# Small fixed-wing camera drone

**Who it is for**
- Forestry and power-line crews who need to look over several kilometres of ground from a track or clearing.
- They fly the drones themselves, mend them in their own workshop and pay for every spare.

**What it must do**
- Carry 0.25 kg of camera and mount.
- Stay up for 90 minutes with that payload.
- Keep the picture level in banks up to 25°.
- Send the picture live and record it on microSD cards.
- Be launched from the hand by one person.
- Come down in a grass clearing 40 m across, with no runway and no recovery gear on the ground.
- Withstand a 3 g turn.
- Stay under control if the supply to the propulsion fails, and stop its propulsion if the radio link is lost.

**Size and handling**
- Take-off mass: 3 kg at most, payload included.
- Span: 1.7 m at most.
- Packed for the vehicle: no piece longer than 1.1 m.
- Ready to fly in 10 minutes, by one person.

**Fits with**
- The crews' chargers: 14.4 V lithium packs, XT60 plugs.

**Environment**
- Lands on wet grass; is not flown in rain.
- Is stored in a vehicle at up to 50 °C.

**Repair**
- Propulsion, control drives, tail, camera and battery can be changed with hand tools, without cutting the body open.

**Volume and cost**
- 200 a year.
- Parts and labour: about €1,500 each.
- Tooling for the whole aircraft: €10,000 at most.
- Processes and suppliers are open.

## Design

**1. Loads and flying speed**

I budget 2.4 kg ready to fly with a light camera, and 2.65 kg with the full payload.

- Turn: 3 × 2.65 × 9.81 = 78 N, or 39 N a wing.
- Landing: I assume 10 g, so 260 N through the belly. Drop tests must confirm this.
- Wing area: 1.5 m × 0.19 m mean chord = 0.29 m². With a lift coefficient of 1.2, the stall is at √(2 × 26 / (1.225 × 0.29 × 1.2)) = 11 m/s. At the 3 kg limit it is about 12 m/s.

A throw alone barely reaches that, so the motor must finish the launch.

**2. Propeller in front, wing on top, tail behind**

- A pusher would sweep its blades just behind the thrower's hand.
- A flying wing has no tail arm to hold it in a steep, stalled descent, which is how I get into a 40 m clearing.

A nose propeller and a high wing leave the flat body free to be gripped. There are no wheels. Two wear pads under the chin, a rear skid and the side pod's lower edge touch the ground.

The propeller reaches 21 + 119 = 140 mm from a shaft that is 84 mm above the ground. Fixed blades would strike, so they fold.

**3. A wing in two halves**

A one-piece 1,500 mm wing breaks the packing limit. Each half is 750 mm. The 12 mm carbon joiner stays in the left one and sticks out 160 mm, which makes 910 mm.

- The spars stop at the centre, so the joiner carries the bending there. The bolts are 28 mm out: 39 N × (340 − 28) mm = 12.2 N m, on 88 mm³, gives 139 MPa. Carbon tube with lengthwise fibres bears about 600 MPa in compression; a load test must show that its 1 mm wall isn't crushed.
- Each panel is routed PET foam round a 14 mm spar that ends 540 mm out. Moulded foam needs a tool, and ribs with film take hours to build and mend.
- Four M4 bolts hold the wing to a 6 mm plywood plate. Spacers carry the clamping past the thin deck.

**4. Sixteen cells**

With a lift-to-drag ratio of 10, 15 m/s and half the power reaching the air (all assumed), cruise takes 26 / 10 × 15 / 0.5 = 78 W, plus 9 W for electronics. Sixteen 3 Ah cells hold 173 Wh. Using 90% gives 107 minutes. Twelve cells, 0.18 kg lighter, would give about 86 and miss the target.

The cells are four in series and four in parallel, so 28 A at launch is 7 A a cell against a rating of 10 A. Nested rows make the wrapped pack 69.7 mm wide, and it drops through a 72 mm opening. Square rows would be about 77 mm wide and would not pass. The pack then slides 31 mm aft under a roof and is strapped.

**5. Direct drive**

A 700 rpm/V outrunner gives 0.0136 N m an ampere.

- Cruise: 5.4 A × 0.0136 = 0.07 N m, against 0.2 N m lasting.
- Launch: 28 A gives 0.38 N m and an estimated 19 N of thrust, 0.7 of the weight.

No gearbox is needed. The motor sits behind the firewall, so thrust presses it against the wood and the motor's own bearings carry it.

**6. A formed shell on plywood frames**

An injection tool 900 mm long would break the tooling budget. Hand-laid glass costs too much labour at 200 a year. Two ASA halves, 1.1 mm thick, are vacuum-formed on simple tools. From the seam outward, deck and belly close in by 1.5° each, so that the halves release. Strips 16 mm wide back the seam, and 3 mm frames carry the point loads.

**7. An all-moving tailplane**

The steep descent needs a large tail deflection. A hinged elevator stalls early, so the whole tailplane turns, 45° trailing edge up and 15° down. Its axis lies near the quarter chord, which keeps the torque low.

Each half lifts 6 N. At the screw hole in the 5 mm cross shaft the bending stress is about 620 N mm / 4.6 mm³ = 135 MPa. The hole's edge may see double, so the shaft is 7075, which yields at about 500 MPa; its fatigue life is still to be tested.

The tail servos sit under the middle bay, where they can be reached and help the balance. A stalled servo pushes 0.36 N m / 12 mm = 30 N, and 40 N at the tailplane's 45°, where its arm stands 42° off square. A 3 × 2 mm carbon rod unsupported over 380 mm buckles at about 21 N. Guide tubes cut the free length to 180 mm, and the limit rises to about 93 N.

**8. Torque at each axis**

All five servos are alike: 0.36 N m at stall, and I allow a third of that for lasting loads. Needs are at 20 m/s, with assumed coefficients.

| Axis | Needs, N m | Lasting, N m | Carried by |
|---|---|---|---|
| Aileron | 245 Pa × 0.0135 m² × 0.045 m × 0.15 = 0.02 | 0.12 | three pinned hinges |
| Tailplane | 12 N × 5 mm = 0.06 | 0.10 | two 5 mm plain bushes |
| Rudder | 245 Pa × 0.007 m² × 18 mm = 0.03 | 0.08 | two lugs, one bush |
| Camera roll | 7.4 N × 10 mm = 0.07 | 0.12 | the servo's output bearing |

The rudder's tiller is only 8 mm long, because the tail fitting is narrow.

At 45° the tailplane stalls and its lift moves aft, to perhaps 15 mm behind the axis. That takes 12 N × 15 mm = 0.18 N m for some seconds: more than the lasting figure, but less than the 40 N × 9.1 mm = 0.36 N m at stall. The descent must test it.

**9. Camera and video**

The camera looks down through a clear PETG fairing and rolls 30° each way. The pads keep the window 2 mm off the ground. A printed ring passes landing load from the fairing into belly and battery tray. Recorder, cards and transmitter sit in a vented pod on the right side, away from the autopilot.

**10. Supply and leads**

The control branch leaves ahead of the motor's 40 A fuse, through its own 8 A fuse. The aircraft therefore still steers once the motor's fuse has blown, as long as the pack lives. The autopilot stops the motor when the radio falls silent.

Power leads follow the right wall, and the throttle lead the left. Folded slack lets the autopilot's carrier slide out through the front bay. The satellite receiver, with its compass, stands 67 mm clear of the nearest servo.

**How each family is made**

- Body halves: vacuum-formed ASA, trimmed on a router. They need draft and round corners.
- Frames and trays: laser-cut plywood with tabs that set their own places. The servo tray and the skid's frame are printed.
- Fittings, hatches, root blocks and tips: printed ASA, without tools. Bearing seats are reamed.
- Wing, ailerons and tailplane: routed foam, sealed with epoxy paint.
- Skid: routed from hard TPU sheet, so that it folds over and springs back.
- Hub and yoke: turned and milled 7075.
- Chin fairing: vacuum-formed PETG.
- Joining strips: laser-cut ASA sheet. Spinner: turned acetal. Cross shaft and rudder post: aluminium rod.
- Crank, tiller, heat spreader and cell strips: laser-cut metal.
- Bought: motor, controller, servos, blades, cells, carbon tubes, autopilot, radios and camera.

**Assembly**

1. Lock frames, trays and flat strips into a skeleton, bond it into the left shell with the firewall and the bowed strips, and close the right.
2. Lower motor, power panel and tail servos through the bays.
3. Fit the camera and its fairing from below.
4. Build the tail on the bench, push it in along the guide tubes and fix it with four screws.
5. Fit tailplane halves and side pod, plug in the autopilot and slide its carrier home.
6. Bolt on the wing, then fit battery and propeller.

**Service**

Motor and tail servos come out the way they went in; the power panel comes out before the motor. Each aileron servo comes away with its cover.

**Check against the brief**

- Payload 0.25 kg: to be tested. The mount hangs on an adhesive pad that sees about 0.3 MPa in a 10 g landing, and the camera on the roll servo's output bearing alone. Neither is shown to hold; if one gives, the bracket needs screws into the tray, or the cradle a second bearing. The cradle takes a 19 mm camera; a larger one needs its own.
- 90 minutes: to be tested; 107 estimated, but about 96 at 3 kg.
- Level to 25°: met with the 19 mm camera, 30° each way.
- Live picture and microSD: met in function; the picture's range is to be tested.
- Hand launch and 40 m clearing: to be tested.
- 3 g turn: to be tested; 139 MPa calculated in the joiner.
- Control after a propulsion supply fault: missed when the pack itself fails, otherwise to be tested. The separate branch provides it, but a short in the motor branch pulls the voltage down until the 40 A fuse blows. A dead pack still loses everything, as there is no back-up cell. Before release the control branch must get its own 14.4 V back-up pack with an XT60 plug, to suit the crews' chargers; its mass comes off the margin to 3 kg. How many minutes it must last, how the branch changes over to it and where it sits have still to be worked out; the model does not contain it.
- Stop on lost link: to be tested.
- 3 kg: to be weighed; 2.65 kg estimated. Solid prints would add about 0.3 kg and use up most of the margin. The back-up pack is not yet in the estimate, and would then have only 3 − 2.65 − 0.3 = 0.05 kg left, so the prints must be sparsely filled.
- Span 1.7 m: met, 1,500 mm.
- Longest piece 1.1 m: met, 910 mm.
- Ready in 10 minutes: to be tested; four bolts, three wing plugs, the battery and the back-up pack.
- 14.4 V and XT60: met, 4 × 3.6 V = 14.4 V, with an XT60 plug on the pack.
- Wet grass and 50 °C: to be tested. Motor and servos are unsealed, and the hatch latches leave slots. The belly has two air openings, and the side pod's lowest vents are 11 mm above the ground: these need splash guards, and the boards a sealing coat.
- Repair with hand tools: met; screws, plugs, a strap and peel-off pads hold the units named. With soldered supply leads the motor controller could be changed only with an iron, so it has an XT60 plug of its own. In the 15 mm between power board and motor guard, the plug stands 1.2 mm clear of the guard. A crushed shell means a new body.
- Cost and tooling: not costed. Before release, quotes for 200 a year must be set against €1,500 each and €10,000 of tools. Formed shells, laser-cut frames, untooled prints and one servo type serve them.

Three more weak spots remain. The side pod reaches down to the ground and scrapes in a landing; it must sit higher or get a wear pad. The balance point moves from an estimated 31% to 25% of the chord between light and full payload, so the tailplane's trim must be set in flight for both. Nothing parks the propeller level, so a blade that stops underneath rests on the chin fairing, and its tip can touch the ground. A shaft sensor, and a controller that stops the blades level, must be added.

design.py (build123d, millimetres) builds the pieces and their assembly, and ends with product, the parts list, where each made piece names the folder of its shop programs. Its other words: bodies: what moves as one, the first standing still; joins: how the copies of a body hold; joints: a tree, each at 0 in the pose drawn; stops: copies that meet at the end of a range; loops: pins that close a linkage; cables: drawn only; order: each copy with the way it comes from, and how far; show: about six seconds of the product at work; beside: lies by the product; yearly: how many are made in a year; spec: the ratings, loads, sizes and flows of such a product; drives: what moves each axis; tools: tool points with their payload; balances: it walks, flies, swims or balances. Part 1 of 3:

FILE: design.py
"""X runs forward, z up; the right side is -y."""
import functools
import math

from build123d import *


# ---- Body
LENGTH, SPAN = 910, 1500
DECK, BELLY, HALF_WIDTH, THRUST_Z = 118, 28, 43, 84
TAIL_X, NOSE_X = 90, 876  # the shell's ends
WALL = 1.1
DRAFT = 1.5  # deck and belly fall away from the centre seam
BOND, GRIP = 0.1, 0.04  # glue line; interference of plugs and sleeves
# x, half width, belly, deck, upper corner radius, lower corner radius
REAR_ROWS = [(TAIL_X, 15, 94, DECK, 6, 7), (140, 19.5, 79, DECK, 6, 10), (210, 26, 56, DECK, 6, 13), (280, 32.5, 39, DECK, 6, 15),
             (350, 38.5, 29, DECK, 6, 16), (400, 42, BELLY, DECK, 6, 16), (440, HALF_WIDTH, BELLY, DECK, 6, 16)]
NOSE_ROWS = [(780, HALF_WIDTH, BELLY, DECK, 6, 16), (805, 42, 29, DECK, 6, 16), (828, 37.5, 34, 117.5, 8, 18), (850, 29.5, 46, 112, 14, 20),
             (866, 21.5, 60.5, 105, 18, 19), (872, 19.2, 64.6, 103.2, 18, 18), (NOSE_X, 19, 65, 103, 18, 18)]
BODY_ROWS = REAR_ROWS + NOSE_ROWS
FRONT_BAY = (710, 818, 72)  # aft edge, front corners, width
FRONT_BAY_TIP, FRONT_BAY_R = 833, 32
MIDDLE_BAY = (420, 486, 68)
BAY_CORNER = 2.5
KEY_CORNER = 7  # the middle bay's front right corner, so that its hatch fits one way round
PLUG_NOTCH, PLUG_NOTCH_Y = (664, 21, 3.5), 33  # wing leads, in the deck's right edge: x, length, depth; its inner side
AIR_HOLE = (860, 72, 5)  # x, z, diameter
AIR_WAYS = [(836, 16, 16), (692, 16, 30)]  # inlet under the nose, outlet behind the fairing: x, length, width
HATCH_T, HATCH_LAP, HATCH_RIM, HATCH_PLAY = 1.2, 3, 5, 0.4
LATCH_L, LATCH_T, LATCH_BARB, TONGUE_L = 26, 2.6, 1.8, 3.4  # the arm lets go at about 5 N
LATCH_TAB = (12, 7, 2.5)  # width, height, lip
SEAM_W, SEAM_NECK, SEAM_T = 16, 12, 0.75  # joining strips behind the centre seam
DECK_STRIP, REAR_DECK_STRIP, KEEL_STRIP = (491, 704), (172, 416), (408, 682)  # from x, to x
# The two that follow the rising belly: from x, slope, first flat, radius, angle, last flat
BOOM_STRIP, REAR_KEEL_STRIP = (160, 19, 18, 750, 7, 8), (279, 10.3, 30, 320, 9.3, 43)

# ---- Fin and rudder
FIN_TOP, FIN_HALF, FIN_NOSE, FIN_TOP_R = 301, 5, 36, 4
FIN_ROOT_X, FIN_TIP_X = 168, 126  # leading edge
FIN_ROWS = [(116.5, 2.6), (DECK, 2.4), (120, 1.2), (123, 0.4), (128, 0)]  # root blend: height, swell
HINGE_X, HINGE_Z, RAKE = 64, 137, 4  # the rudder's axis
FIN_EDGE = 5.4  # the fin ends this far ahead of the axis
RUDDER_THROW = 25
RUDDER_SIDE = [(4, 7), (4, 163), (-3, 163), (-37, 147), (-51, -10), (-36, -11), (-23, 2.5), (-8, 7.5)]  # ahead of the axis, along it
RUDDER_R, RUDDER_EDGE = 4.5, 1.4
LUG_HEIGHTS, LUG_H, LUG_REACH, LUG_R, LUG_CORNER = (25, 137), 20, 17, 4.2, 3.5
LUG_TONGUE, LUG_SCREW = 25, 21  # ahead of the axis
POST_D, POST_FOOT, POST_HEAD, POST_BEND, POST_ARM = 3, -30, 156, 4.5, 14
FIN_POST = (8, 157)
FIN_TUBE, FIN_TUBE_AT = (4, 3, 165), (3.5, 130)  # in the leading edge: outside, inside, length; behind the inner face, foot's z
POST_FLAT, POST_BUSH, POST_BUSH_UP = (0.4, 6), (4.5, 7.5, 0.75), -23.8  # flanged bush 3 x 4.5 x 5: outside, flange, its thickness

# ---- Tail fitting and tailplane
CONE_ROWS = [(22, 5.5, 100, 110, 4, 4), (40, 11, 97, 119, 8, 7), (60, 14.5, 94.5, 124, 9, 6), (76, 15, 94, 124, 8, 6), (TAIL_X, 15, 94, 120, 6, 7)]
CONE_WALL, SPIGOT, CONE_WINDOW = 1.4, 8, (71, 28, 16)  # the window is underneath: x, length, width
KEY_WAY_X = 45  # the crank's key leaves the left side here
FITTING_SCREW_AT, FITTING_BOSS_Y = (94.5, 108), 10.5  # one screw each side: x, z
HUMP, HUMP_HALF = [(TAIL_X, 122), (85, 134), (76, 142), (58, 142), (44, 135), (33, 120), (31, 108)], 6.5
PIVOT_X, PIVOT_Z, SHAFT_D, SHAFT_HALF = 76, 112, 5, 57
BUSH_D, BUSH_L, BUSH_FLANGE, BUSH_FACE = 7, 5, 11, 15.7  # flanged bush 5 x 7 x 5
BUSH_GRIP = 0.03  # interference in a reamed seat
TAIL_ROOT_Y, TAIL_SPAN, TAIL_T, TAIL_EDGE = 17, 480, 8, 1.5
TAIL_LEAD, TAIL_TRAIL = (31, 18), (-76, -74)  # edges at root and tip, from the pivot
TAIL_NOSE, TAIL_WEDGE, TAIL_RELIEF = 14, 42, (-20, 14)
TAIL_HALF = TAIL_SPAN / 2 - TAIL_ROOT_Y
SOCKET_W, SOCKET_L, SOCKET_R, SOCKET_SCREW = 10, 70, 3.4, 8
SOCKET_BORE = (SHAFT_D + 0.1, SHAFT_HALF - TAIL_ROOT_Y + 1)  # diameter, depth
TAIL_SPAR_Y, TAIL_SPAR_L, TAIL_SPAR_T = 44, 164, 1  # carbon strip on edge
LEVER_T = 4.76  # crank and tiller
CRANK_ARM, CRANK_LEAD, CRANK_HUB, CRANK_Y = 10.5, 15, 4.5, 6.3
TILLER_ARM, TILLER_HUB, TILLER_FOOT = 8, 4, -29.6
SKID_X, SKID_W = 146, 8
SKID_TOP, SKID_SCREW_Z, SKID_BOSS, SKID_FRAME_T, SKID_ACCESS = 95, 88, (14, 18), 4, 6  # its socket

# ---- Frames and trays
PLY, PLATE_T, TAB_W, TAB_Y, TAB_PLAY = 3, 6, 12, 20, 0.2
FIREWALL_X, NOSE_FRAME_X, BATTERY_FRAME_X, WING_FRAME_X, BAY_FRAME_X, GUIDE_FRAME_X = 872, 813, 675, 507, 405, 275  # aft faces
FLOOR_Z, SERVO_TRAY_Z, PLATE_Z = 36, 82, 109.9  # undersides
FLOOR_W, SERVO_TRAY_W, PLATE_W = 68, 82, 74
SERVO_TAB_Y, SERVO_TAB_W, AFT_TAB = 33.5, 7, (30, 14)  # the servo tray's aft tabs are wider: y, width
PANEL_X, PANEL_W, PANEL_TOP, PANEL_SCREWS = NOSE_FRAME_X - PLY, 64, 112, [(27.5, 60), (-27.5, 60)]  # power panel
CARRIER_T, CARRIER_WAY, CARRIER_SCREWS = 3, (44, 50, 75), [(27.5, 92), (-27.5, 92), (0, 45)]  # its way: width, height, centre
SHELF_Z, SHELF_L, INSERT_D = 68, 58, 4
WIRE_WAY_Z = 51  # notches for the leads along both walls
ROD_GUIDES, GUIDE_TUBE = [(3.5, 102.5), (-7.5, 103.5)], (8, 7)  # y, z; outside, inside
RAIL_L, RAIL_H, RAIL_PLAY, RAIL_TABS, ROOF_L = 114, 18, 0.4, (24, 90), 28  # the pack's guides
STOP_X, STOP_Y, STOP_Z = 799.5, 18.5, (41, 75)  # the pack stops here, under its opening and short of the XT60

# ---- Wing: its origin is the trailing edge, just above the deck
WING_SPACER, ROOT_NOTCH = 3, 24  # the notch clears the middle hatch
WING_X, WING_Z, ROOT_CHORD, TIP_CHORD = 467, PLATE_Z + PLATE_T + WING_SPACER, 220, 165
ROOT_Y, TIP_Y, SEAM = 50, 735, 0.2  # root block, foam panel, tip cap
# Flat-bottomed section in per cent of the chord, from the leading edge: three Bezier curves
FOIL_UNDER = [(22, 0), (8, 0), (0, 1), (0, 3.2)]
FOIL_NOSE = [(0, 3.2), (0, 7.2), (13, 10.5), (31, 10.5)]
FOIL_BACK = [(31, 10.5), (54, 10.5), (77, 6.2), (100, 0.85)]
TIP_ROWS = [(0, 1, 0), (6, 0.96, 1), (11, 0.86, 5), (15, 0.66, 14)]  # outward, scale, trailing edge
TIP_HOLLOW = (22, 6, 1.4)  # from the trailing edge, the leading edge and the underside
SPAR_X, SPAR_Z, SPAR_D, SPAR_END, JOINER_D, JOINER_L = 135, 8.2, 14, 540, 12, 320
WING_PIN_X, WING_PIN_Z, WING_PIN_D, WING_PIN_L = 49, 5.5, 4, 40
BOLT_X, BOLT_Y, BOLT_SEAT, BOLT_HOLE = (55, 155), 28, 6, 7.5
BLOCK_WALL, SEAT_W, SEAT_T, TAPE_T = 1.1, 12, 2.4, 0.15
AILERON_Y, AILERON_CHORD, AILERON_THROW = (400, 700), 45, 15
AILERON_GAP, AILERON_LAND, AILERON_BEVEL, HINGE_DROP = 1.5, 3, 20, 1.3
AILERON_HINGES = (415, 550, 685)
WELL, WELL_AT, WELL_R, WELL_WALL, WELL_SCREWS = (46, 48, 12.4), (96, 424), 3.4, 1.6, (38, 40)
LEAD_X, PITOT_LEAD_X, LEAD_WAY = 80, 171, 5  # cable channels
PITOT_Y, PITOT_BASE = 220, (168, 200, 8)  # from x, to x, side
HORN_DROP, HORN_T, HORN_SOLE, COVER_T = 12, 2.5, (34, 24), 1.2

# ---- Servos (23 x 12 micro case) and ball links
CASE_L, CASE_W, CASE_UP, CASE_DOWN, CASE_MID = 22.8, 12.2, 6.8, 15.9, -5.3
EARS, EAR_T, EAR_PITCH, BOSS_H = 32.3, 2.5, 27.8, 7.4
SPLINE_D, SPLINE_FOOT, SPLINE_TOP, ARM_TOP, ARM_R = 4.8, 10.8, 13.8, 15, 12
BALL_D, BALL_FOOT, BALL_HEAD, LINK_L, LINK_THREAD = 4.8, 3, 1.9, 13, 7.5
TAIL_SERVO_X, ELEVATOR_SERVO_Y, RUDDER_SERVO_Y = 458, 15.5, -19
WING_SERVO_X, WING_SERVO_Y = WELL_AT[0] + CASE_MID, 422  # output axis, underside of the ears
STUD_L, STUD_BONDED = 20, 10
PILOT, PASSAGE = 1.7, 2.4  # for 2.2 tapping screws

# ---- Propeller drive
MOTOR_D, MOTOR_L, MOTOR_BASE, MOTOR_SHAFT, MOTOR_SHAFT_L, SHAFT_FLAT = 35, 36, 9, 4, 16.5, 0.4
MOTOR_HOLES = [(9.5, 0), (-9.5, 0), (0, 12.5), (0, -12.5)]
GUARD_GAP, GUARD_WALL, GUARD_COLLAR = 1.2, 1, 4.6  # the cup round the bell
SPINNER_X, SPINNER_D, SPINNER_TIP = 878, 36, 10
HUB_D, HUB_FLANGE, HUB_STUD, HUB_L, HUB_BORE, SET_SCREW_Z = 16, 5, 8, 21, 10, 2.5
YOKE_T, YOKE_W, YOKE_GAP, PIN_R, FORK_DEPTH, FORK_R = 7, 14, 8, 21, 5.5, 1.8  # blade root 8 wide on a 3 mm pin
BLADE_FOLD = 69
# along the blade, chord, thickness, pitch angle: 11 x 7 inch
BLADE_ROWS = [(7, 6.4, 4.6, 0), (18, 12, 3.6, 22), (34, 20, 2.8, 26), (55, 24, 2.3, 20), (80, 22, 1.8, 16), (102, 16, 1.3, 13), (114, 9, 1, 12), (119, 3, 0.8, 12)]

# ---- Battery: four 18650 cells in series, four in parallel
CELL_D, CELL_L, CELL_PITCH, ROW_PITCH, CELLS = 18.4, 65, 18.6, 16.2, 4  # CELLS in a row, and rows
CELL_BUTTON, STRIP_T, HOLDER_WALL, HOLDER_RIM, WRAP_T = 1.2, 0.3, 1, 6, 0.2
SEPARATOR_T, TERMINAL_W, CAP_T, HOOD, LOOP = 0.25, 10, 1.6, (-10, 18, 6, 5.2), (12, 38, 9, 0.8)  # hood: from x, to x, width, height; loop: width, length, height, webbing
BALANCE_TAPS = [(39, -ROW_PITCH / 2), (36, 18.5), (11, 0)]  # where the bridge strips' leads pass the cap
PACK_L, PACK_W = 3.5 * CELL_PITCH + 21.7, 3 * ROW_PITCH + 20.7
CELL_GRID = [((i - 1.5 + (0.25 if row % 2 == 0 else -0.25)) * CELL_PITCH, (row - 1.5) * ROW_PITCH) for row in range(CELLS) for i in range(CELLS)]
PACK_H = CELL_L + 2 * STRIP_T + HOLDER_WALL + CAP_T
PACK_X = BATTERY_FRAME_X + PLY + CARRIER_T + WRAP_T + PACK_L / 2
RAIL_Y, ROOF_Z = PACK_W / 2 + WRAP_T + RAIL_PLAY, FLOOR_Z + PLY + PACK_H + RAIL_PLAY
STRAP_Z, STRAP_W, STRAP_T, MONITOR, MONITOR_X = 60, 25, 1, (24, 40, 3), 30

# ---- Chin fairing, camera, side pod
FAIRING_X, FAIRING_MOUTH, FAIRING_SOLE, FAIRING_R, FAIRING_BLEND = 760, (100, 54), (78, 49), 20, 10
FAIRING_Z, FAIRING_FLANGE, FAIRING_SCREWS, FAIRING_WALL = 27.6, (104, 58, 6), (92, 48), 1
WEAR_PAD, WEAR_PAD_X = (11, 20, 2), 25  # fore and aft of the camera's view
ROLL_X, ROLL_Z, CAMERA_REACH, CAMERA_W, CRADLE_FLOOR, PAD_T = 739, 22, 28, 19, 15.4, 2
BRACKET_PLATE = (-18, 28)  # from x, length
POD_X, POD_L, POD_H, POD_T, POD_WALL, POD_SCREWS, POD_LEAD = 490, 80, 64, 14, 1.5, (71, 55), -14
POD_MOUNTS, POD_WINDOW, POD_VENTS, SPREADER_T = [(26, 23), (-26, 23)], (60, 30, -11), (6, 12), 0.91  # window: length, height, centre; vents: size, pitch
DOUBLER, DOUBLER_Z = (76, 30), 45  # inside the right wall

# ---- Electronics
BOARD_L, BOARD_W, BOARD_T, BOARD_HOLES, BOARD_AT = 58, 46, 1.6, (50, 38), (0, 89)  # power board
PILOT_X, PILOT_SIZE, PILOT_HOLES, DAMPER_H = 642, 39, 30.5, 5  # autopilot, on the 30.5 square
INLET_AT, XT60_PITCH, ESC_PADS = (20, 0), 7.2, [(-10.4, 0), (-17.6, 0)]  # on the power board
ESC_LEAD_OUT = 10  # the controller's supply leads turn down this far ahead of the board
PILOT_PORT_AT, SERVO_PORT_AT = (-23.5, 7), (-16.1, 17.7)  # on the power board
SPACER_H, RADIO_X, ESC_Z, ESC_T, ESC_BLOCK = 4, 650, 55, 9, (26, 18, 10.5)
RECEIVER_X, RECEIVER_W = 356, 26
ANTENNA_AT, ANTENNA = (555, HALF_WIDTH - WALL - BOND, 85), (79, 10, 0.3)  # inside the left wall

LOW = (Align.CENTER, Align.CENTER, Align.MIN)
HIGH = (Align.CENTER, Align.CENTER, Align.MAX)


def sin(degrees):
    return math.sin(math.radians(degrees))


def cos(degrees):
    return math.cos(math.radians(degrees))


def tan(degrees):
    return math.tan(math.radians(degrees))


# ======== Lofted forms

def row_at(rows, x):
    """The row at x, and its slopes, on smooth curves that pass through the rows and never overshoot them."""
    rates = [[(v - u) / (b[0] - a[0]) for u, v in zip(a, b)] for a, b in zip(rows, rows[1:])]
    slopes = [rates[0], *([2 * p * q / (p + q) if p * q > 0 else 0 for p, q in zip(a, b)] for a, b in zip(rates, rates[1:])), rates[-1]]
    k = max(0, min(len(rows) - 2, sum(r[0] <= x for r in rows) - 1))
    h = rows[k + 1][0] - rows[k][0]
    t = (x - rows[k][0]) / h
    ends = list(zip(rows[k], rows[k + 1], slopes[k], slopes[k + 1]))
    return ([(1 + 2 * t) * (1 - t) ** 2 * a + t * (1 - t) ** 2 * h * p + t * t * (3 - 2 * t) * b + t * t * (t - 1) * h * q for a, b, p, q in ends],
            [6 * t * (t - 1) * (a - b) / h + (1 - t) * (1 - 3 * t) * p + t * (3 * t - 2) * q for a, b, p, q in ends])


def section(rows, x, inset=0, past=None):
    """The outline at x, inset from the skin: whole, or its left half reaching past the centre plane."""
    (_, w, low, high, upper, lower), slope = row_at(rows, x)
    w, low, high = w - inset * math.hypot(1, slope[1]), low + inset * math.hypot(1, slope[2]), high - inset * math.hypot(1, slope[3])
    upper, lower, turn = upper - inset, lower - inset, 90 - DRAFT
    top = high - tan(DRAFT) * (w - upper) - upper / cos(DRAFT)
    bottom = low + tan(DRAFT) * (w - lower) + lower / cos(DRAFT)
    shoulder = [Vector(x, w - upper + upper * cos(a), top + upper * sin(a)) for a in (turn, turn / 2, 0)]
    chine = [Vector(x, w - lower + lower * cos(a), bottom - lower * sin(a)) for a in (0, turn / 2, turn)]
    over = past or 0
    ridge, keel = Vector(x, -over, high + over * tan(DRAFT)), Vector(x, -over, low - over * tan(DRAFT))
    side = [Edge.make_line(ridge, shoulder[0]), Edge.make_three_point_arc(*shoulder), Edge.make_line(shoulder[2], chine[0]),
            Edge.make_three_point_arc(*chine), Edge.make_line(chine[2], keel)]
    return Wire(side + ([e.mirror(Plane.XZ) for e in side[::-1]] if past is None else [Edge.make_line(keel, ridge)]))


def lofted(rows, start, end, count, inset=0, past=None):
    return Solid.make_loft([section(rows, start + (end - start) * k / count, inset, past) for k in range(count + 1)])


def fin_section(z, swell, inset, past, aft):
    half = FIN_HALF + swell - inset
    lead = FIN_ROOT_X + (FIN_TIP_X - FIN_ROOT_X) * (z - DECK) / (FIN_TOP - DECK) + swell - inset
    nose = [Vector(lead, 0, z), Vector(lead - 1, 0.8 * half, z), Vector(lead - 12, half, z), Vector(lead - FIN_NOSE, half, z)]
    back = [nose[-1], Vector(aft, half, z), Vector(aft, -past, z), Vector(lead + 0.2 * past, -past, z), nose[0]]
    return Wire([Edge.make_bezier(*nose), *(Edge.make_line(a, b) for a, b in zip(back, back[1:]) if (a - b).length > 0)])


@functools.cache
def half_form(inset=0, past=0, run_on=0):
    """The left half of body and fin as one solid; run_on carries it on beyond both ends."""
    aft, front = REAR_ROWS[-1][0], NOSE_ROWS[0][0]
    lengths = [lofted(BODY_ROWS, TAIL_X, aft, 20, inset, past), lofted(BODY_ROWS, front, NOSE_X, 24, inset, past),
               Solid.extrude(Face(section(BODY_ROWS, aft, inset, past)), (front - aft, 0, 0))]
    if run_on:
        lengths += [Solid.extrude(Face(section(BODY_ROWS, x, inset, past)), (way * run_on, 0, 0)) for x, way in ((TAIL_X, -1), (NOSE_X, 1))]
    heights = [(z - inset * (k == 0), swell) for k, (z, swell) in enumerate(FIN_ROWS)]
    heights += [(FIN_TOP - FIN_TOP_R + (FIN_TOP_R - inset) * sin(a), (FIN_TOP_R - inset) * (cos(a) - 1)) for a in (0, 30, 60, 90)]
    fin = Solid.make_loft([fin_section(z, swell, inset, past, min(50, TAIL_X - run_on) - inset) for z, swell in heights], ruled=True)
    return lengths[0].fuse(*lengths[1:]).fuse(fin)


def on_hinge(ahead, up):
    """x and z of a point that is measured from the rudder's axis."""
    return HINGE_X + ahead * cos(RAKE) - up * sin(RAKE), HINGE_Z + ahead * sin(RAKE) + up * cos(RAKE)


def chord_at(y):
    return ROOT_CHORD + (TIP_CHORD - ROOT_CHORD) * (y - ROOT_Y) / (TIP_Y - ROOT_Y)


def foil(y, chord, trail=0):
    curves = [[Vector(trail + chord * (1 - u / 100), y, chord * h / 100) for u, h in poles] for poles in (FOIL_UNDER, FOIL_NOSE, FOIL_BACK)]
    heel = Vector(trail, y, 0)
    return Wire([*(Edge.make_bezier(*c) for c in curves), Edge.make_line(curves[2][-1], heel), Edge.make_line(heel, curves[0][0])])


@functools.cache
def wing_form():
    return Solid.make_loft([foil(y, chord_at(y)) for y in (ROOT_Y, TIP_Y)], ruled=True)


def tail_curves(end):
    """The upper half of the tailplane's section at the root (0) or the tip (1), from the leading edge aft, as Bezier poles in x and z."""
    lead, trail, half = TAIL_LEAD[end], TAIL_TRAIL[end], TAIL_T / 2
    return [[(lead, 0), (lead, 0.6 * half), (lead - 0.45 * TAIL_NOSE, half), (lead - TAIL_NOSE, half)],
            [(lead - TAIL_NOSE, half), (trail + TAIL_WEDGE, half)], [(trail + TAIL_WEDGE, half), (trail, TAIL_EDGE / 2)]]


def tail_section(end):
    y = end * TAIL_HALF
    sides = [[Vector(x, y, way * z) for x, z in poles] for way in (1, -1) for poles in tail_curves(end)]
    return Wire([*(Edge.make_bezier(*c) if len(c) > 2 else Edge.make_line(*c) for c in sides), Edge.make_line(sides[2][-1], sides[5][-1])])


# ======== Shell and hatches

def front_bay(grow=0):
    aft, front, width = FRONT_BAY
    with BuildSketch() as bay:
        with Locations(((aft + front) / 2, 0)):
            RectangleRounded(front - aft + 2 * grow, width + 2 * grow, max(BAY_CORNER + grow, 0.5))
        with Locations((FRONT_BAY_TIP - FRONT_BAY_R, 0)):
            Circle(FRONT_BAY_R + grow)
    return bay.sketch


def middle_bay(grow=0, key_side=-1):
    aft, front, width = MIDDLE_BAY
    with BuildSketch() as bay:
        with Locations(((aft + front) / 2, 0)):
            Rectangle(front - aft + 2 * grow, width + 2 * grow)
        *others, key = sorted(bay.vertices(), key=lambda v: v.X + key_side * v.Y)
        fillet(others, max(BAY_CORNER + grow, 0.5))
        fillet(bay.vertices().sort_by_distance(key)[0], KEY_CORNER + grow)
    return bay.sketch


def deck_cuts():
    with BuildSketch() as cuts:
        add(front_bay())
        add(middle_bay())
    return cuts.sketch


def plug_notch():
    """In x and z."""
    x, length, depth = PLUG_NOTCH
    with BuildSketch() as notch:
        with Locations((x, DECK)):
            RectangleRounded(length, 2 * depth, BAY_CORNER)
    return notch.sketch


def belly_cuts():
    with BuildSketch() as cuts:
        with Locations((FAIRING_X, 0)):
            RectangleRounded(FAIRING_FLANGE[0] + 4 * BOND, FAIRING_FLANGE[1] + 4 * BOND, FAIRING_FLANGE[2] + 2 * BOND)
        for x, length, width in [*AIR_WAYS, (SKID_X, SKID_W + 7, SKID_W + 1)]:
            with Locations((x, 0)):
                RectangleRounded(length, width, BAY_CORNER)
    return cuts.sketch


def tail_trim():
    """What the fitting, the rudder and its lugs take out of the shell, in x and z."""
    start = on_hinge(FIN_EDGE, 0)
    line = [(TAIL_X, 85), *HUMP[:3], (start[0] - (HUMP[2][1] - start[1]) * tan(RAKE), HUMP[2][1])]
    round_corners = list(HUMP[:3])
    for up in LUG_HEIGHTS:
        half = LUG_H / 2 + 0.5
        notch = [(LUG_REACH - LUG_CORNER + 0.5, up - half), (LUG_REACH + 0.5, up - half + LUG_CORNER), (LUG_REACH + 0.5, up + half - LUG_CORNER), (LUG_REACH - LUG_CORNER + 0.5, up + half)]
        line += [on_hinge(*p) for p in [(FIN_EDGE, up - half), *notch, (FIN_EDGE, up + half + 1)]]
        round_corners += [on_hinge(*p) for p in notch]
    line += [on_hinge(FIN_EDGE, 175), (30, FIN_TOP + 10), (30, 85)]
    with BuildSketch() as trim:
        Polygon(*line, align=None)
        fillet([v for v in trim.vertices() if any(math.dist((v.X, v.Y), p) < 0.01 for p in round_corners)], BAY_CORNER)
    return trim.sketch


def fitting_screw(side):
    """The seat of a screw's head, square to the body's side."""
    x, z = FITTING_SCREW_AT
    row, slope = row_at(BODY_ROWS, x)
    return Plane((x, side * row[1], z), x_dir=(0, 0, 1), z_dir=(-slope[1], side, 0)).location


def shell(side):
    outside, inside = half_form(), half_form(WALL, 2, 3)
    with BuildPart() as part:
        add(outside if side > 0 else outside.mirror(Plane.XZ))
        add(inside if side > 0 else inside.mirror(Plane.XZ), mode=Mode.SUBTRACT)
        extrude(Plane.XZ * tail_trim(), amount=HALF_WIDTH, both=True, mode=Mode.SUBTRACT)
        extrude(Plane.XY.offset(DECK - 9) * deck_cuts(), amount=12, mode=Mode.SUBTRACT)
        if side < 0:
            extrude(Plane.XZ.offset(PLUG_NOTCH_Y) * plug_notch(), amount=HALF_WIDTH, mode=Mode.SUBTRACT)
        extrude(Plane.XY.offset(BELLY - 2) * belly_cuts(), amount=60, mode=Mode.SUBTRACT)
        with Locations(*[(WING_X + x, side * BOLT_Y, DECK) for x in BOLT_X]):
            Cylinder(BOLT_HOLE / 2, 8, mode=Mode.SUBTRACT)
        with BuildSketch(Plane.XZ):
            with Locations(AIR_HOLE[:2]):
                Circle(AIR_HOLE[2] / 2)
            if side > 0:
                with Locations(*[on_hinge(LUG_SCREW, up) for up in LUG_HEIGHTS]):
                    Circle(PASSAGE / 2)
                with Locations((SKID_X, SKID_SCREW_Z)):
                    Circle(SKID_ACCESS / 2)
            else:
                with Locations(*[(POD_X + x, POD_H / 2 + y) for x, y in POD_MOUNTS]):
                    Circle(1.7)
        extrude(amount=HALF_WIDTH + 1, both=True, mode=Mode.SUBTRACT)
        with Locations(fitting_screw(side)):
            Cylinder(PASSAGE / 2, 6, mode=Mode.SUBTRACT)
    return part.part


def make_left_shell():
    return shell(1)


def make_right_shell():
    return shell(-1)


def seam_strip(ends, frames):
    """Bonded half to each shell. Its necks are halved into the frames, and set them at their places."""
    aft, front = ends
    with BuildPart() as part:
        with BuildSketch():
            Rectangle(front - aft, SEAM_W, align=(Align.MIN, Align.CENTER))
            with Locations(*[(x + PLY / 2 - aft, 0) for x in frames]), GridLocations(1, SEAM_W, 1, 2):
                Rectangle(PLY + TAB_PLAY, SEAM_W - SEAM_NECK, mode=Mode.SUBTRACT)
        extrude(amount=SEAM_T)
    return part.part


def make_deck_strip():
    return seam_strip(DECK_STRIP, (WING_FRAME_X, BATTERY_FRAME_X))


def make_rear_deck_strip():
    return seam_strip(REAR_DECK_STRIP, (GUIDE_FRAME_X, BAY_FRAME_X))


def make_keel_strip():
    return seam_strip(KEEL_STRIP, (WING_FRAME_X, BATTERY_FRAME_X))


def on_keel(strip):
    """Where a bowed strip begins: its edges lie a glue line inside the belly."""
    x, slope = strip[:2]
    row, rate = row_at(BODY_ROWS, x)
    return Location((x, 0, row[2] + (WALL + BOND) * math.hypot(1, rate[2]) + SEAM_W / 2 * tan(DRAFT)), (0, slope, 0))


def bowed_strip(first, radius, angle, last):
    """Its first flat lies on z = 0; the radius is that of its upper face."""
    with BuildPart() as part:
        Box(first, SEAM_W, SEAM_T, align=(Align.MIN, Align.CENTER, Align.MIN))
        revolve(part.faces().sort_by(Axis.X)[-1], Axis((first, 0, SEAM_T + radius), (0, -1, 0)), angle)
        extrude(part.faces().sort_by(Axis.X)[-1], amount=last)
    return part.part


def make_boom_strip():
    return bowed_strip(*BOOM_STRIP[2:])


def make_rear_keel_strip():
    return bowed_strip(*REAR_KEEL_STRIP[2:])


def hatch(bay, aft, front, drop=0, notch=None):
    """A lid that laps the deck, outer face on z = 0: a tongue goes under the deck in front, which has dropped so far there, and a sprung barb aft.

    A finger under the lip of the arm's tab pushes the barb clear and lifts the lid in one move.
    """
    centre, inner = Pos(-(aft + front) / 2, 0), (front - aft) / 2 - HATCH_PLAY
    depth, under, edge = HATCH_T + HATCH_RIM, HATCH_T + WALL + HATCH_PLAY, HATCH_T + HALF_WIDTH * tan(DRAFT)
    with BuildPart() as part:
        with BuildSketch(Plane.YZ):  # the lap follows the deck's camber
            Polygon((-HALF_WIDTH, 0), (HALF_WIDTH, 0), (HALF_WIDTH, edge), (0, HATCH_T), (-HALF_WIDTH, edge), align=None)
        extrude(amount=front - aft, both=True)
        extrude(centre * bay(HATCH_LAP), amount=depth, mode=Mode.INTERSECT)
        extrude(centre * bay(-HATCH_PLAY), amount=depth)
        extrude(Pos(0, 0, HATCH_T) * centre * bay(-HATCH_PLAY - HATCH_T), amount=HATCH_RIM, mode=Mode.SUBTRACT)
        with Locations((-inner, -LATCH_L, 0)):
            Box(2 * (LATCH_T + LATCH_BARB + 0.6), LATCH_L + 4.6, depth, align=(Align.CENTER, Align.MIN, Align.MIN), mode=Mode.SUBTRACT)
        with Locations((-inner, -LATCH_L - 3, 0)):
            Box(LATCH_T, LATCH_L + 7, depth, align=Align.MIN)
        with BuildSketch(Plane.XZ):
            Polygon((-inner, under), (-inner - LATCH_BARB, under), (-inner - LATCH_BARB, under + 0.8), (-inner, depth), align=None)
            Polygon((inner - 1, under + drop), (inner + TONGUE_L, under + drop), (inner + TONGUE_L, depth), (inner - 1, depth), align=None)
        extrude(amount=4, both=True)
        width, height, lip = LATCH_TAB
        with BuildSketch(Plane.XZ.offset(-4)):
            with Locations((-inner, 0)):
                Polygon((0, 0), (0, lip - height), (-lip, 1.4 - height), (-lip, -height), (LATCH_T, -height), (LATCH_T, 0), align=None)
        extrude(amount=width, dir=(0, -1, 0))
        if notch:
            with Locations(notch):
                Box(5, 22, 20, mode=Mode.SUBTRACT)  # for the side pod's lead
    return part.part


def make_front_hatch():
    return hatch(front_bay, FRONT_BAY[0], FRONT_BAY_TIP, drop=1.7)


def make_middle_hatch():
    return hatch(functools.partial(middle_bay, key_side=1), *MIDDLE_BAY[:2], notch=(POD_X + POD_LEAD - sum(MIDDLE_BAY[:2]) / 2, MIDDLE_BAY[2] / 2))


# ======== Plywood frames and trays: a frame's own x and y are the aircraft's y and z

def frame_outline(x):
    return Face(Plane.YZ.offset(x).to_local_coords(section(BODY_ROWS, x, WALL + BOND)))


def tab_slots(z, thickness=PLY, y=TAB_Y, width=TAB_W):
    with BuildSketch() as slots:
        with Locations((y, z + thickness / 2), (-y, z + thickness / 2)):
            Rectangle(width + TAB_PLAY, thickness + TAB_PLAY)
    return slots.sketch


STRIP_UNDER = PLATE_Z + PLATE_T  # the deck's strips lie level with the wing plate's top
STRIP_OVER = BELLY + DECK - STRIP_UNDER


def seam_notches(keel=None):
    """For the necks of the joining strips; keel is the height of that strip's top."""
    with BuildSketch() as notches:
        with Locations((0, STRIP_UNDER + 3), *([(0, keel - 3)] if keel else [])):
            Rectangle(SEAM_NECK + TAB_PLAY, 6)
    return notches.sketch


def tabbed(length, width, y=TAB_Y, tab=TAB_W):
    """A tray from x = 0 to length, with two tabs at each end."""
    with BuildSketch() as tray:
        with Locations((length / 2, 0)):
            Rectangle(length, width)
        with Locations((length / 2, y), (length / 2, -y)):
            Rectangle(length + 2 * PLY, tab)
    return tray.sketch


def make_firewall():
    """While it is bonded, a jig that seats on the nose's rim holds it square by the motor's four holes."""
    with BuildPart() as part:
        with BuildSketch():
            add(Pos(0, -THRUST_Z) * frame_outline(NOSE_X))
            Circle(4.5, mode=Mode.SUBTRACT)
            with Locations(*MOTOR_HOLES):
                Circle(1.7, mode=Mode.SUBTRACT)
            with PolarLocations(12, 4, 45):
                Circle(2.5, mode=Mode.SUBTRACT)  # cooling air
        extrude(amount=PLY)
    return part.part


def make_nose_frame():
    """Open at the top: with the power panel off, the motor passes through it."""
    with BuildPart() as part:
        with BuildSketch():
            add(frame_outline(NOSE_FRAME_X + PLY))
            with Locations((0, FLOOR_Z)):
                Rectangle(2 * HALF_WIDTH, PANEL_TOP - FLOOR_Z, align=(Align.CENTER, Align.MIN), mode=Mode.INTERSECT)
            add(tab_slots(FLOOR_Z), mode=Mode.SUBTRACT)
            for z, width in ((BOARD_AT[1] - BOARD_W / 2 - 0.6, BOARD_L + 2), (ESC_Z - 11, 46)):
                with Locations((0, z)):
                    RectangleRounded(width, 80, 1, align=(Align.CENTER, Align.MIN), mode=Mode.SUBTRACT)
            with Locations(*PANEL_SCREWS):
                Circle(INSERT_D / 2, mode=Mode.SUBTRACT)
            with Locations((HALF_WIDTH, WIRE_WAY_Z), (-HALF_WIDTH, WIRE_WAY_Z)):
                RectangleRounded(22, 10, 3, mode=Mode.SUBTRACT)
        extrude(amount=PLY)
    return part.part


def make_power_panel():
    low = FLOOR_Z + PLY + 0.5
    with BuildPart() as part:
        with BuildSketch():
            with Locations((0, low)):
                RectangleRounded(PANEL_W, PANEL_TOP - low, 3, align=(Align.CENTER, Align.MIN))
            with Locations(*PANEL_SCREWS):
                Circle(1.7, mode=Mode.SUBTRACT)
            add(tab_slots(sum(STOP_Z) / 2 - TAB_W / 2, TAB_W, STOP_Y, PLY), mode=Mode.SUBTRACT)
            with Locations(BOARD_AT):
                with GridLocations(*BOARD_HOLES, 2, 2):
                    Circle(1.7, mode=Mode.SUBTRACT)
                with Locations(INLET_AT):
                    RectangleRounded(11, 19, 1.5, mode=Mode.SUBTRACT)
                with Locations((-6, 0)):
                    RectangleRounded(26, 26, 5, mode=Mode.SUBTRACT)  # cooling air
        extrude(amount=PLY)
    return part.part


def make_pack_stop():
    """Its tab stands in the power panel, from x = 0."""
    with BuildPart() as part:
        with BuildSketch():
            Rectangle(PANEL_X - STOP_X, STOP_Z[1] - STOP_Z[0], align=(Align.MAX, Align.CENTER))
            Rectangle(PLY, TAB_W, align=(Align.MIN, Align.CENTER))
        extrude(amount=PLY)
    return part.part


def make_battery_frame():
    with BuildPart() as part:
        with BuildSketch():
            add(frame_outline(BATTERY_FRAME_X))
            add(tab_slots(FLOOR_Z), mode=Mode.SUBTRACT)
            add(tab_slots(PLATE_Z, 2 * PLATE_T), mode=Mode.SUBTRACT)
            add(tab_slots(ROOF_Z, PLY, SERVO_TAB_Y, SERVO_TAB_W), mode=Mode.SUBTRACT)
            add(seam_notches(), mode=Mode.SUBTRACT)
            add(tab_slots(STRAP_Z - 0.5, STRAP_W + 1, PACK_W / 2 + WRAP_T + 0.5, 2.4), mode=Mode.SUBTRACT)
            with Locations((0, CARRIER_WAY[2])):
                RectangleRounded(*CARRIER_WAY[:2], 3, mode=Mode.SUBTRACT)
            with Locations(*CARRIER_SCREWS):
                Circle(INSERT_D / 2, mode=Mode.SUBTRACT)
            with Locations((HALF_WIDTH, WIRE_WAY_Z), (-HALF_WIDTH, WIRE_WAY_Z)):
                RectangleRounded(20, 10, 3, mode=Mode.SUBTRACT)
            with Locations((0, BELLY)):
                RectangleRounded(14, 16, 3, mode=Mode.SUBTRACT)  # keel strip and camera leads
        extrude(amount=PLY)
    return part.part


def make_wing_frame():
    with BuildPart() as part:
        with BuildSketch():
            add(frame_outline(WING_FRAME_X))
            add(tab_slots(SERVO_TRAY_Z, PLY, SERVO_TAB_Y, SERVO_TAB_W), mode=Mode.SUBTRACT)
            add(tab_slots(PLATE_Z, 2 * PLATE_T), mode=Mode.SUBTRACT)
            add(seam_notches(STRIP_OVER), mode=Mode.SUBTRACT)
            with Locations((0, 78)):
                RectangleRounded(52, 50, 8, mode=Mode.SUBTRACT)
            with Locations((WALL + BOND - HALF_WIDTH, DOUBLER_Z + DOUBLER[1] / 2)):
                Rectangle(2 * PLY, DOUBLER[1] + TAB_PLAY, mode=Mode.SUBTRACT)
        extrude(amount=PLY)
    return part.part


def make_bay_frame():
    with BuildPart() as part:
        with BuildSketch():
            add(frame_outline(BAY_FRAME_X))
            add(tab_slots(SERVO_TRAY_Z, PLY, *AFT_TAB), mode=Mode.SUBTRACT)
            add(seam_notches(), mode=Mode.SUBTRACT)
            with Locations((0, SERVO_TRAY_Z)):
                RectangleRounded(36, 27, 3, align=(Align.CENTER, Align.MIN), mode=Mode.SUBTRACT)  # both rods, and the receiver on the tray's tongue
            with Locations((0, 57)):
                RectangleRounded(62, 38, 10, mode=Mode.SUBTRACT)
        extrude(amount=PLY)
    return part.part


def make_guide_frame():
    with BuildPart() as part:
        with BuildSketch():
            add(frame_outline(GUIDE_FRAME_X))
            add(seam_notches(), mode=Mode.SUBTRACT)
            with Locations(*ROD_GUIDES):
                Circle(GUIDE_TUBE[0] / 2 + BOND, mode=Mode.SUBTRACT)
            with Locations((0, 71)):
                RectangleRounded(44, 42, 10, mode=Mode.SUBTRACT)
        extrude(amount=PLY)
    return part.part


TUBE_SEAT_X = SKID_X - SKID_BOSS[0] / 2 + SKID_FRAME_T / 2


def make_skid_frame():
    """In the body's own axes: the skid's socket, and a funnel into each guide tube."""
    aft, front = SKID_X - SKID_BOSS[0] / 2, SKID_X + SKID_BOSS[0] / 2
    foot = row_at(BODY_ROWS, front)[0][2] + 2 * WALL
    with BuildPart() as part:
        with Locations((aft, 0, foot)):
            Box(SKID_FRAME_T, 2 * HALF_WIDTH, DECK - foot, align=(Align.MIN, Align.CENTER, Align.MIN))
            Box(front - aft, SKID_BOSS[1], SKID_TOP + 2.5 - foot, align=(Align.MIN, Align.CENTER, Align.MIN))
        with Locations((SKID_X, 0, SKID_SCREW_Z)):
            Box(SKID_ACCESS + 3, HALF_WIDTH, SKID_ACCESS + 3, align=(Align.CENTER, Align.MIN, Align.CENTER))
        add(lofted(BODY_ROWS, aft - 1, front + 1, 2, WALL + BOND), mode=Mode.INTERSECT)
        with Locations((SKID_X, 0, 0)):
            Box(SKID_W + 0.2, SKID_W + 0.2, SKID_TOP, align=LOW, mode=Mode.SUBTRACT)
        with Locations(Location((SKID_X, SKID_BOSS[1] / 2 - 2, SKID_SCREW_Z), (-90, 0, 0))):
            Cylinder(SKID_ACCESS / 2, HALF_WIDTH, align=LOW, mode=Mode.SUBTRACT)
            Cylinder(1.55, SKID_W, align=HIGH, mode=Mode.SUBTRACT)
            Cylinder(1.15, SKID_BOSS[1], align=HIGH, mode=Mode.SUBTRACT)
        with Locations(*[Location((TUBE_SEAT_X, y, z), (0, 90, 0)) for y, z in ROD_GUIDES]):
            Cylinder(GUIDE_TUBE[0] / 2 + BOND, SKID_FRAME_T / 2, align=LOW, mode=Mode.SUBTRACT)
            Cone(GUIDE_TUBE[1] / 2 + 1.4, GUIDE_TUBE[1] / 2 - 0.1, SKID_FRAME_T / 2, align=HIGH, mode=Mode.SUBTRACT)
    return part.part


def skid_outline():
    with BuildSketch() as outline:
        Rectangle(SKID_W, SKID_TOP, align=(Align.CENTER, Align.MIN))
        chamfer(outline.vertices().group_by(Axis.Y)[-1], 1)
        fillet(outline.vertices().group_by(Axis.Y)[0], SKID_W / 2 - 0.2)
    return outline.sketch


def make_skid():
    """It bears the tail at rest, and folds over in a landing; one cross screw holds it in its socket."""
    with BuildPart() as part:
        extrude(skid_outline(), amount=SKID_W)
        with Locations((0, SKID_SCREW_Z, SKID_W)):
            Hole(1.5)
    return part.part


def make_fin_post():
    with BuildPart() as part:
        with BuildSketch():
            Rectangle(2 * (FIN_HALF - WALL - BOND), FIN_POST[1] - FIN_POST[0], align=(Align.CENTER, Align.MIN))
        extrude(amount=PLY)
    return part.part


def make_battery_tray():
    length = NOSE_FRAME_X - BATTERY_FRAME_X - PLY
    with BuildPart() as part:
        with BuildSketch():
            add(tabbed(length, FLOOR_W))
            Rectangle(RAIL_L, 2 * RAIL_Y, align=(Align.MIN, Align.CENTER))
            with Locations(*[(x, 0) for x in RAIL_TABS]):
                Rectangle(TAB_W, 2 * (RAIL_Y + PLY))
        extrude(amount=PLY)
    return part.part


def make_pack_rail():
    """It stands against the tray's edge, over its side tabs."""
    with BuildPart() as part:
        with BuildSketch() as side:
            Rectangle(RAIL_L, RAIL_H, align=Align.MIN)
            fillet(side.vertices().group_by(Axis.X)[-1].sort_by(Axis.Y)[-1], 6)
            with Locations(*[(x, 0) for x in RAIL_TABS]):
                Rectangle(TAB_W + TAB_PLAY, 2 * PLY, mode=Mode.SUBTRACT)
        extrude(amount=PLY)
    return part.part


def make_pack_roof():
    """The pack slides home under it, and cannot rise; it is bonded to the battery frame and both walls."""
    with BuildPart() as part:
        with BuildSketch():
            Rectangle(ROOF_L, 2 * (HALF_WIDTH - WALL - BOND), align=(Align.MIN, Align.CENTER))
            with GridLocations(1, 2 * SERVO_TAB_Y, 1, 2):
                Rectangle(PLY, SERVO_TAB_W, align=(Align.MAX, Align.CENTER))
        extrude(amount=PLY)
    return part.part


def make_pod_doubler():
    """Let into the wing frame, behind the side pod's screws."""
    with BuildPart() as part:
        with BuildSketch():
            RectangleRounded(*DOUBLER, 4, align=(Align.CENTER, Align.MIN))
            with Locations(*[(x, POD_H / 2 + y - DOUBLER_Z) for x, y in POD_MOUNTS]):
                Circle(INSERT_D / 2, mode=Mode.SUBTRACT)
        extrude(amount=PLY)
    return part.part


def make_avionics_carrier():
    """Its flange bears on the battery frame, at z = 0; with the battery out, it slides forward into the bay."""
    half, foot = CARRIER_WAY[0] / 2 - 0.5, CARRIER_WAY[2] - CARRIER_WAY[1] / 2 + 3
    with BuildPart() as part:
        with BuildSketch():
            with Locations((0, 72)):
                RectangleRounded(66, 64, 4)
            with Locations((0, 87)):
                RectangleRounded(34, 22, 6, mode=Mode.SUBTRACT)  # finger hole
        extrude(amount=CARRIER_T)
        with Locations(*[(y, z, CARRIER_T) for y, z in CARRIER_SCREWS]):
            CounterSinkHole(1.7, 3.4, CARRIER_T, 90)
        with Locations((0, SHELF_Z, 0)):
            Box(2 * half, CARRIER_T, SHELF_L, align=(Align.CENTER, Align.MIN, Align.MAX))
        with BuildSketch(Plane.YZ.offset(half - 1.6), Plane.YZ.offset(-half)):
            Polygon((foot, 0), (SHELF_Z, 8 - SHELF_L), (SHELF_Z, 0), align=None)
        extrude(amount=1.6, dir=(1, 0, 0))
        with Locations(*[Location((y, SHELF_Z, PILOT_X + x - BATTERY_FRAME_X - PLY), (90, 0, 0)) for x, y in grid(PILOT_HOLES, PILOT_HOLES)]):
            Cylinder(1.6, 3 * CARRIER_T, mode=Mode.SUBTRACT)
    return part.part


def make_wing_plate():
    aft = WING_FRAME_X + PLY
    length = BATTERY_FRAME_X - aft
    with BuildPart() as part:
        with BuildSketch():
            add(tabbed(length, PLATE_W))
            with Locations(*[(WING_X + x - aft, y) for x in BOLT_X for y in (BOLT_Y, -BOLT_Y)]):
                Circle(2.8, mode=Mode.SUBTRACT)
            with Locations((62, 0)):
                RectangleRounded(72, 52, 12, mode=Mode.SUBTRACT)
            with Locations((length, -PLATE_W / 2)):
                Rectangle(44, 10, mode=Mode.SUBTRACT)  # round the wing socket
        extrude(amount=PLATE_T)
    return part.part


def make_servo_tray():
    """Its top face is z = 0; the bosses hang below. A servo goes down between the seats with its lead, and slides sideways into its own."""
    aft = BAY_FRAME_X + PLY
    middle, between = TAIL_SERVO_X + CASE_MID - aft, (ELEVATOR_SERVO_Y + RUDDER_SERVO_Y) / 2
    apart, tongue = ELEVATOR_SERVO_Y - RUDDER_SERVO_Y, aft - RECEIVER_X + RECEIVER_W / 2
    with BuildPart() as part:
        with BuildSketch():
            add(tabbed(WING_FRAME_X - aft, SERVO_TRAY_W, SERVO_TAB_Y, SERVO_TAB_W))
            with GridLocations(1, 2 * AFT_TAB[0], 1, 2):
                Rectangle(PLY, AFT_TAB[1], align=(Align.MAX, Align.CENTER))
            Rectangle(tongue, RECEIVER_W, align=(Align.MAX, Align.CENTER))
            with Locations((81, 0)):
                RectangleRounded(26, 66, 6, mode=Mode.SUBTRACT)
            with Locations((13, 0)):
                RectangleRounded(14, 44, 6, mode=Mode.SUBTRACT)
            with Locations((-21, 0)):
                SlotOverall(28, 10, mode=Mode.SUBTRACT)
        extrude(amount=-PLY)
        Box(PLY, SERVO_TRAY_W, BOSS_H, align=(Align.MIN, Align.CENTER, Align.MAX))  # bears on the bay frame
        with Locations((middle, between, 0)):
            with GridLocations(1, apart, 1, 2):
                Box(EARS + 3, CASE_W + 4, BOSS_H, align=HIGH)
            with GridLocations(EARS + 8, 1, 2, 1):
                Box(5, apart + CASE_W + 4, BOSS_H, align=HIGH)  # ribs
            Box(CASE_L + 0.5, apart + CASE_W + 0.5, BOSS_H, align=HIGH, mode=Mode.SUBTRACT)
            Box((EARS + 3) / 2, apart - CASE_W - 4, BOSS_H, align=(Align.MIN, Align.CENTER, Align.MAX), mode=Mode.SUBTRACT)
            with GridLocations(EAR_PITCH, apart, 2, 2):
                Cylinder(PILOT / 2, BOSS_H, align=HIGH, mode=Mode.SUBTRACT)
    return part.part


# ======== Tail

def make_tail_fitting():
    with BuildPart() as hump:
        with BuildSketch(Plane.XZ) as side:
            Polygon((TAIL_X - 0.2, 112), *[(x - 0.2 * (x > HINGE_X), z - 0.2) for x, z in HUMP], align=None)
            fillet([v for v in side.vertices() if v.Y > 115], 8)
        extrude(amount=HUMP_HALF, both=True)
        fillet([e for e in hump.edges() if abs(e.center().Y) > HUMP_HALF - 0.1 and e.center().Z > 113], 2.5)
    with BuildPart() as part:
        add(lofted(CONE_ROWS, CONE_ROWS[0][0], TAIL_X, 10))
        add(hump.part)
        extrude(Face(section(BODY_ROWS, TAIL_X, WALL + 0.2)), amount=SPIGOT, dir=(1, 0, 0))
        with Locations(Location((PIVOT_X, 0, PIVOT_Z), (90, 0, 0))):
            Cylinder(BUSH_FLANGE / 2, 2 * BUSH_FACE)
        add(lofted(CONE_ROWS, CONE_ROWS[0][0] + 3, TAIL_X - 3, 10, CONE_WALL), mode=Mode.SUBTRACT)
        extrude(Pos(-5, 0, 0) * Face(section(BODY_ROWS, TAIL_X, WALL + CONE_WALL)), amount=SPIGOT + 6, dir=(1, 0, 0), mode=Mode.SUBTRACT)
        with Locations(*[Location((PIVOT_X, side * (BUSH_FACE - 2.3), PIVOT_Z), (90, 0, 0)) for side in (1, -1)]):
            Cylinder(BUSH_D / 2 + 1.2, 3.4)
            Cylinder((BUSH_D - BUSH_GRIP) / 2, 8, mode=Mode.SUBTRACT)
        with Locations(HINGE * Pos(0, 0, POST_BUSH_UP)):  # the rudder post's bush sits just above the tiller
            Cylinder(POST_BUSH[1] / 2 + 0.3, 12, align=LOW)
            Cylinder((POST_BUSH[0] - BUSH_GRIP) / 2, BUSH_L, align=LOW, mode=Mode.SUBTRACT)
            Cylinder(POST_D / 2 + 0.2, 40, align=LOW, mode=Mode.SUBTRACT)
        wall = row_at(BODY_ROWS, TAIL_X)[0][1] - WALL - 0.2
        with Locations((TAIL_X + SPIGOT, 0, FITTING_SCREW_AT[1])), GridLocations(1, wall + FITTING_BOSS_Y, 1, 2):
            Box(SPIGOT, wall - FITTING_BOSS_Y, 6, align=(Align.MAX, Align.CENTER, Align.CENTER))
        with Locations(*[fitting_screw(side) for side in (1, -1)]):
            Cylinder(PILOT / 2, 7, align=HIGH, mode=Mode.SUBTRACT)
        # Ways for the keys of the tiller's set screw and the crank's screw, and a window under both levers
        with Locations(HINGE * Pos(0, 0, TILLER_FOOT + LEVER_T / 2) * BACK):
            Cylinder(1.5, 50, align=LOW, mode=Mode.SUBTRACT)
        with Locations(CRANK * Pos(0, 0, LEVER_T / 2) * BACK):
            Cylinder(2.1, 60, align=LOW, mode=Mode.SUBTRACT)
        with Locations((KEY_WAY_X, CRANK_Y + LEVER_T / 2, PIVOT_Z)):
            Box(30, 10, 4.2, align=(Align.MAX, Align.MIN, Align.CENTER), mode=Mode.SUBTRACT)
        with BuildSketch(Plane.XY.offset(90)):
            with Locations((CONE_WINDOW[0], 0)):
                RectangleRounded(*CONE_WINDOW[1:], 6)
        extrude(amount=9, mode=Mode.SUBTRACT)
    return part.part

def make_rudder():
    """Its hinge axis is z."""
    low, high = -12, 164
    with BuildPart() as part:
        for z, chord in ((low, 51.5), (high, 36)):
            with BuildSketch(Plane.XY.offset(z)):
                with BuildLine():
                    ThreePointArc((0, -RUDDER_R), (RUDDER_R, 0), (0, RUDDER_R))
                    Polyline((0, RUDDER_R), (-chord, RUDDER_EDGE / 2), (-chord, -RUDDER_EDGE / 2), (0, -RUDDER_R))
                make_face()
        loft(ruled=True)
        with BuildSketch(Plane.XZ):
            Polygon(*RUDDER_SIDE, align=None)
        extrude(amount=10, both=True, mode=Mode.INTERSECT)
        with Locations(*[(0, 0, up) for up in LUG_HEIGHTS]):
            Box(2 * LUG_R + 2, 12, LUG_H + 0.6, mode=Mode.SUBTRACT)
        bore = POST_D / 2 + 0.1
        with BuildSketch():  # a teardrop, as it is printed lying
            Circle(bore)
            Polygon((0, 0), (-bore * cos(45), bore * sin(45)), (-bore / cos(45), 0), (-bore * cos(45), -bore * sin(45)), align=None)
        extrude(amount=high, mode=Mode.SUBTRACT)
        floor = POST_HEAD - POST_D / 2
        with BuildSketch(Plane.XZ):  # the post's arm lies in this slot, and turns the rudder
            Polygon((0, floor - 5), (0, high), (-POST_ARM - 0.5, high), (-POST_ARM - 0.5, floor), (-5, floor), align=None)
        extrude(amount=POST_D / 2 + 0.02, both=True, mode=Mode.SUBTRACT)
    return part.part


def make_hinge_lug():
    half = FIN_HALF + 0.3
    with BuildPart() as part:
        with BuildSketch():
            Circle(LUG_R)
            Polygon((0, -LUG_R), (FIN_EDGE, -half), (LUG_REACH, -half), (LUG_REACH, half), (FIN_EDGE, half), (0, LUG_R), align=None)
            Circle(POST_D / 2 + 0.05, mode=Mode.SUBTRACT)
        extrude(amount=LUG_H / 2, both=True)
        chamfer(part.edges().filter_by(Axis.Y).group_by(Axis.X)[-1], LUG_CORNER)
        with Locations((LUG_TONGUE, 0, 0)):
            Box(LUG_TONGUE - FIN_EDGE, 2 * (FIN_HALF - WALL - BOND), LUG_H, align=(Align.MAX, Align.CENTER, Align.CENTER))
        with Locations(Location((LUG_SCREW, 0, 0), (90, 0, 0))):
            Cylinder(PILOT / 2, 2 * FIN_HALF, mode=Mode.SUBTRACT)
    return part.part


def make_rudder_post():
    """It draws out upward once the tiller's set screw is slack."""
    height = POST_HEAD - POST_FOOT
    with BuildPart() as part:
        with BuildLine(Plane.XZ):
            FilletPolyline((0, 0), (0, height), (-POST_ARM, height), radius=POST_BEND)
        with BuildSketch():
            Circle(POST_D / 2)
        sweep()
        chamfer([part.edges().sort_by(axis)[0] for axis in (Axis.Z, Axis.X)], 0.5)
        with Locations(Rot(0, 0, -RUDDER_THROW) * Pos(POST_FLAT[0] - POST_D / 2, 0, 0)):
            Box(1, POST_D, POST_FLAT[1], align=(Align.MAX, Align.CENTER, Align.MIN), mode=Mode.SUBTRACT)  # for the tiller's set screw
    return part.part


def make_tiller():
    with BuildPart() as part:
        with BuildSketch():
            Circle(TILLER_HUB)
            with Locations((0, -TILLER_ARM / 2)):
                SlotCenterToCenter(TILLER_ARM, 5.6, rotation=90)
            with Locations(Rot(0, 0, 180 - RUDDER_THROW)):
                Rectangle(TILLER_HUB + 0.5, 6, align=(Align.MIN, Align.CENTER))  # lug for the set screw
            with Locations((0, -TILLER_ARM)):
                Circle(1, mode=Mode.SUBTRACT)
        extrude(amount=LEVER_T)
        with Locations((0, 0, LEVER_T)):
            CounterSinkHole(POST_D / 2 + 0.01, POST_D / 2 + 0.5, counter_sink_angle=90)
        with Locations(Pos(0, 0, LEVER_T / 2) * Rot(0, 0, 180 - RUDDER_THROW) * Rot(0, 90, 0)):
            Cylinder(1.25, 6, align=LOW, mode=Mode.SUBTRACT)
    return part.part


CRANK_PIN = (CRANK_ARM * sin(CRANK_LEAD), -CRANK_ARM * cos(CRANK_LEAD))


def make_crank():
    with BuildPart() as part:
        with BuildSketch():
            Circle(CRANK_HUB)
            Rectangle(CRANK_HUB, 5, align=(Align.MAX, Align.CENTER))  # seat of the cross screw
            SlotCenterPoint((CRANK_PIN[0] / 2, CRANK_PIN[1] / 2), CRANK_PIN, 5.6)
            Circle(SHAFT_D / 2 + 0.01, mode=Mode.SUBTRACT)
            with Locations(CRANK_PIN):
                Circle(1, mode=Mode.SUBTRACT)
        extrude(amount=LEVER_T)
        with Locations(Location((0, 0, LEVER_T / 2), (0, 90, 0))):
            Cylinder(1.05, 12, mode=Mode.SUBTRACT)
    return part.part


def make_tail_shaft():
    with BuildPart() as part:
        Cylinder(SHAFT_D / 2, 2 * SHAFT_HALF, rotation=(90, 0, 0))
        with Locations(*[(0, side * (TAIL_ROOT_Y + SOCKET_SCREW), 0) for side in (1, -1)], Location((0, CRANK_Y + LEVER_T / 2, 0), (0, 90, 0))):
            Cylinder(1, 2 * SHAFT_D, mode=Mode.SUBTRACT)
    return part.part


def tail_cuts():
    """The socket's notch, and the corner that clears the rudder."""
    with BuildSketch() as cuts:
        RectangleRounded(SOCKET_W + 2 * BOND, 2 * SOCKET_L, SOCKET_R)
        Polygon((TAIL_RELIEF[0], 0), (TAIL_TRAIL[0], TAIL_RELIEF[1]), (TAIL_TRAIL[0], 0), align=None)
    return cuts.sketch


def spar_slot():
    with BuildSketch() as slot:
        with Locations((0, TAIL_SPAR_Y + TAIL_SPAR_L / 2)):
            SlotCenterToCenter(TAIL_SPAR_L, TAIL_SPAR_T + 2 * BOND, rotation=90)
    return slot.sketch


def make_tailplane():
    """One half, the same on both sides; its pivot axis is y."""
    with BuildPart() as part:
        loft([Face(tail_section(end)) for end in (0, 1)], ruled=True)
        extrude(tail_cuts(), amount=TAIL_T, both=True, mode=Mode.SUBTRACT)
        extrude(spar_slot(), amount=TAIL_T, both=True, mode=Mode.SUBTRACT)
    return part.part


def make_tail_socket():
    with BuildPart() as part:
        with BuildSketch():
            Rectangle(SOCKET_W, SOCKET_L - BOND, align=(Align.CENTER, Align.MIN))
        extrude(amount=TAIL_T / 2, both=True)
        chamfer(part.edges().filter_by(Axis.Z).group_by(Axis.Y)[-1], 2.5)
        extrude(spar_slot(), amount=TAIL_T, both=True, mode=Mode.SUBTRACT)
        with Locations(Rot(-90, 0, 0)):
            Cylinder(SOCKET_BORE[0] / 2, SOCKET_BORE[1], align=LOW, mode=Mode.SUBTRACT)
        with Locations((0, SOCKET_SCREW, 0)):
            Cylinder(1.1, TAIL_T, mode=Mode.SUBTRACT)
    return part.part


# ======== Wing: each piece is drawn as the left one, and mirrored for the right

def aileron_cut():
    with BuildSketch() as cut:
        with Locations((0, sum(AILERON_Y) / 2)):
            RectangleRounded(2 * AILERON_CHORD + AILERON_GAP, AILERON_Y[1] - AILERON_Y[0] + 6, WELL_R)
    return cut.sketch


def panel_pockets(side):
    """Pockets in the underside, each with its depth."""
    with BuildSketch() as well:
        with Locations(WELL_AT):
            RectangleRounded(WELL[0] + 2 * BOND, WELL[1] + 2 * BOND, WELL_R)
    with BuildSketch() as ways:
        for x, end in [(LEAD_X, WELL_AT[1]), (PITOT_LEAD_X, PITOT_Y)][:2 if side > 0 else 1]:
            with Locations((x, end / 2)):
                SlotCenterToCenter(end, LEAD_WAY, rotation=90)
    with BuildSketch() as probe:
        with Locations((PITOT_BASE[0] - LEAD_WAY, PITOT_Y)):
            RectangleRounded(60, PITOT_BASE[2] + 2 * BOND, BAY_CORNER, align=(Align.MIN, Align.CENTER))
    return [(well.sketch, WELL[2]), (ways.sketch, LEAD_WAY), (probe.sketch, PITOT_BASE[2])][:3 if side > 0 else 2]
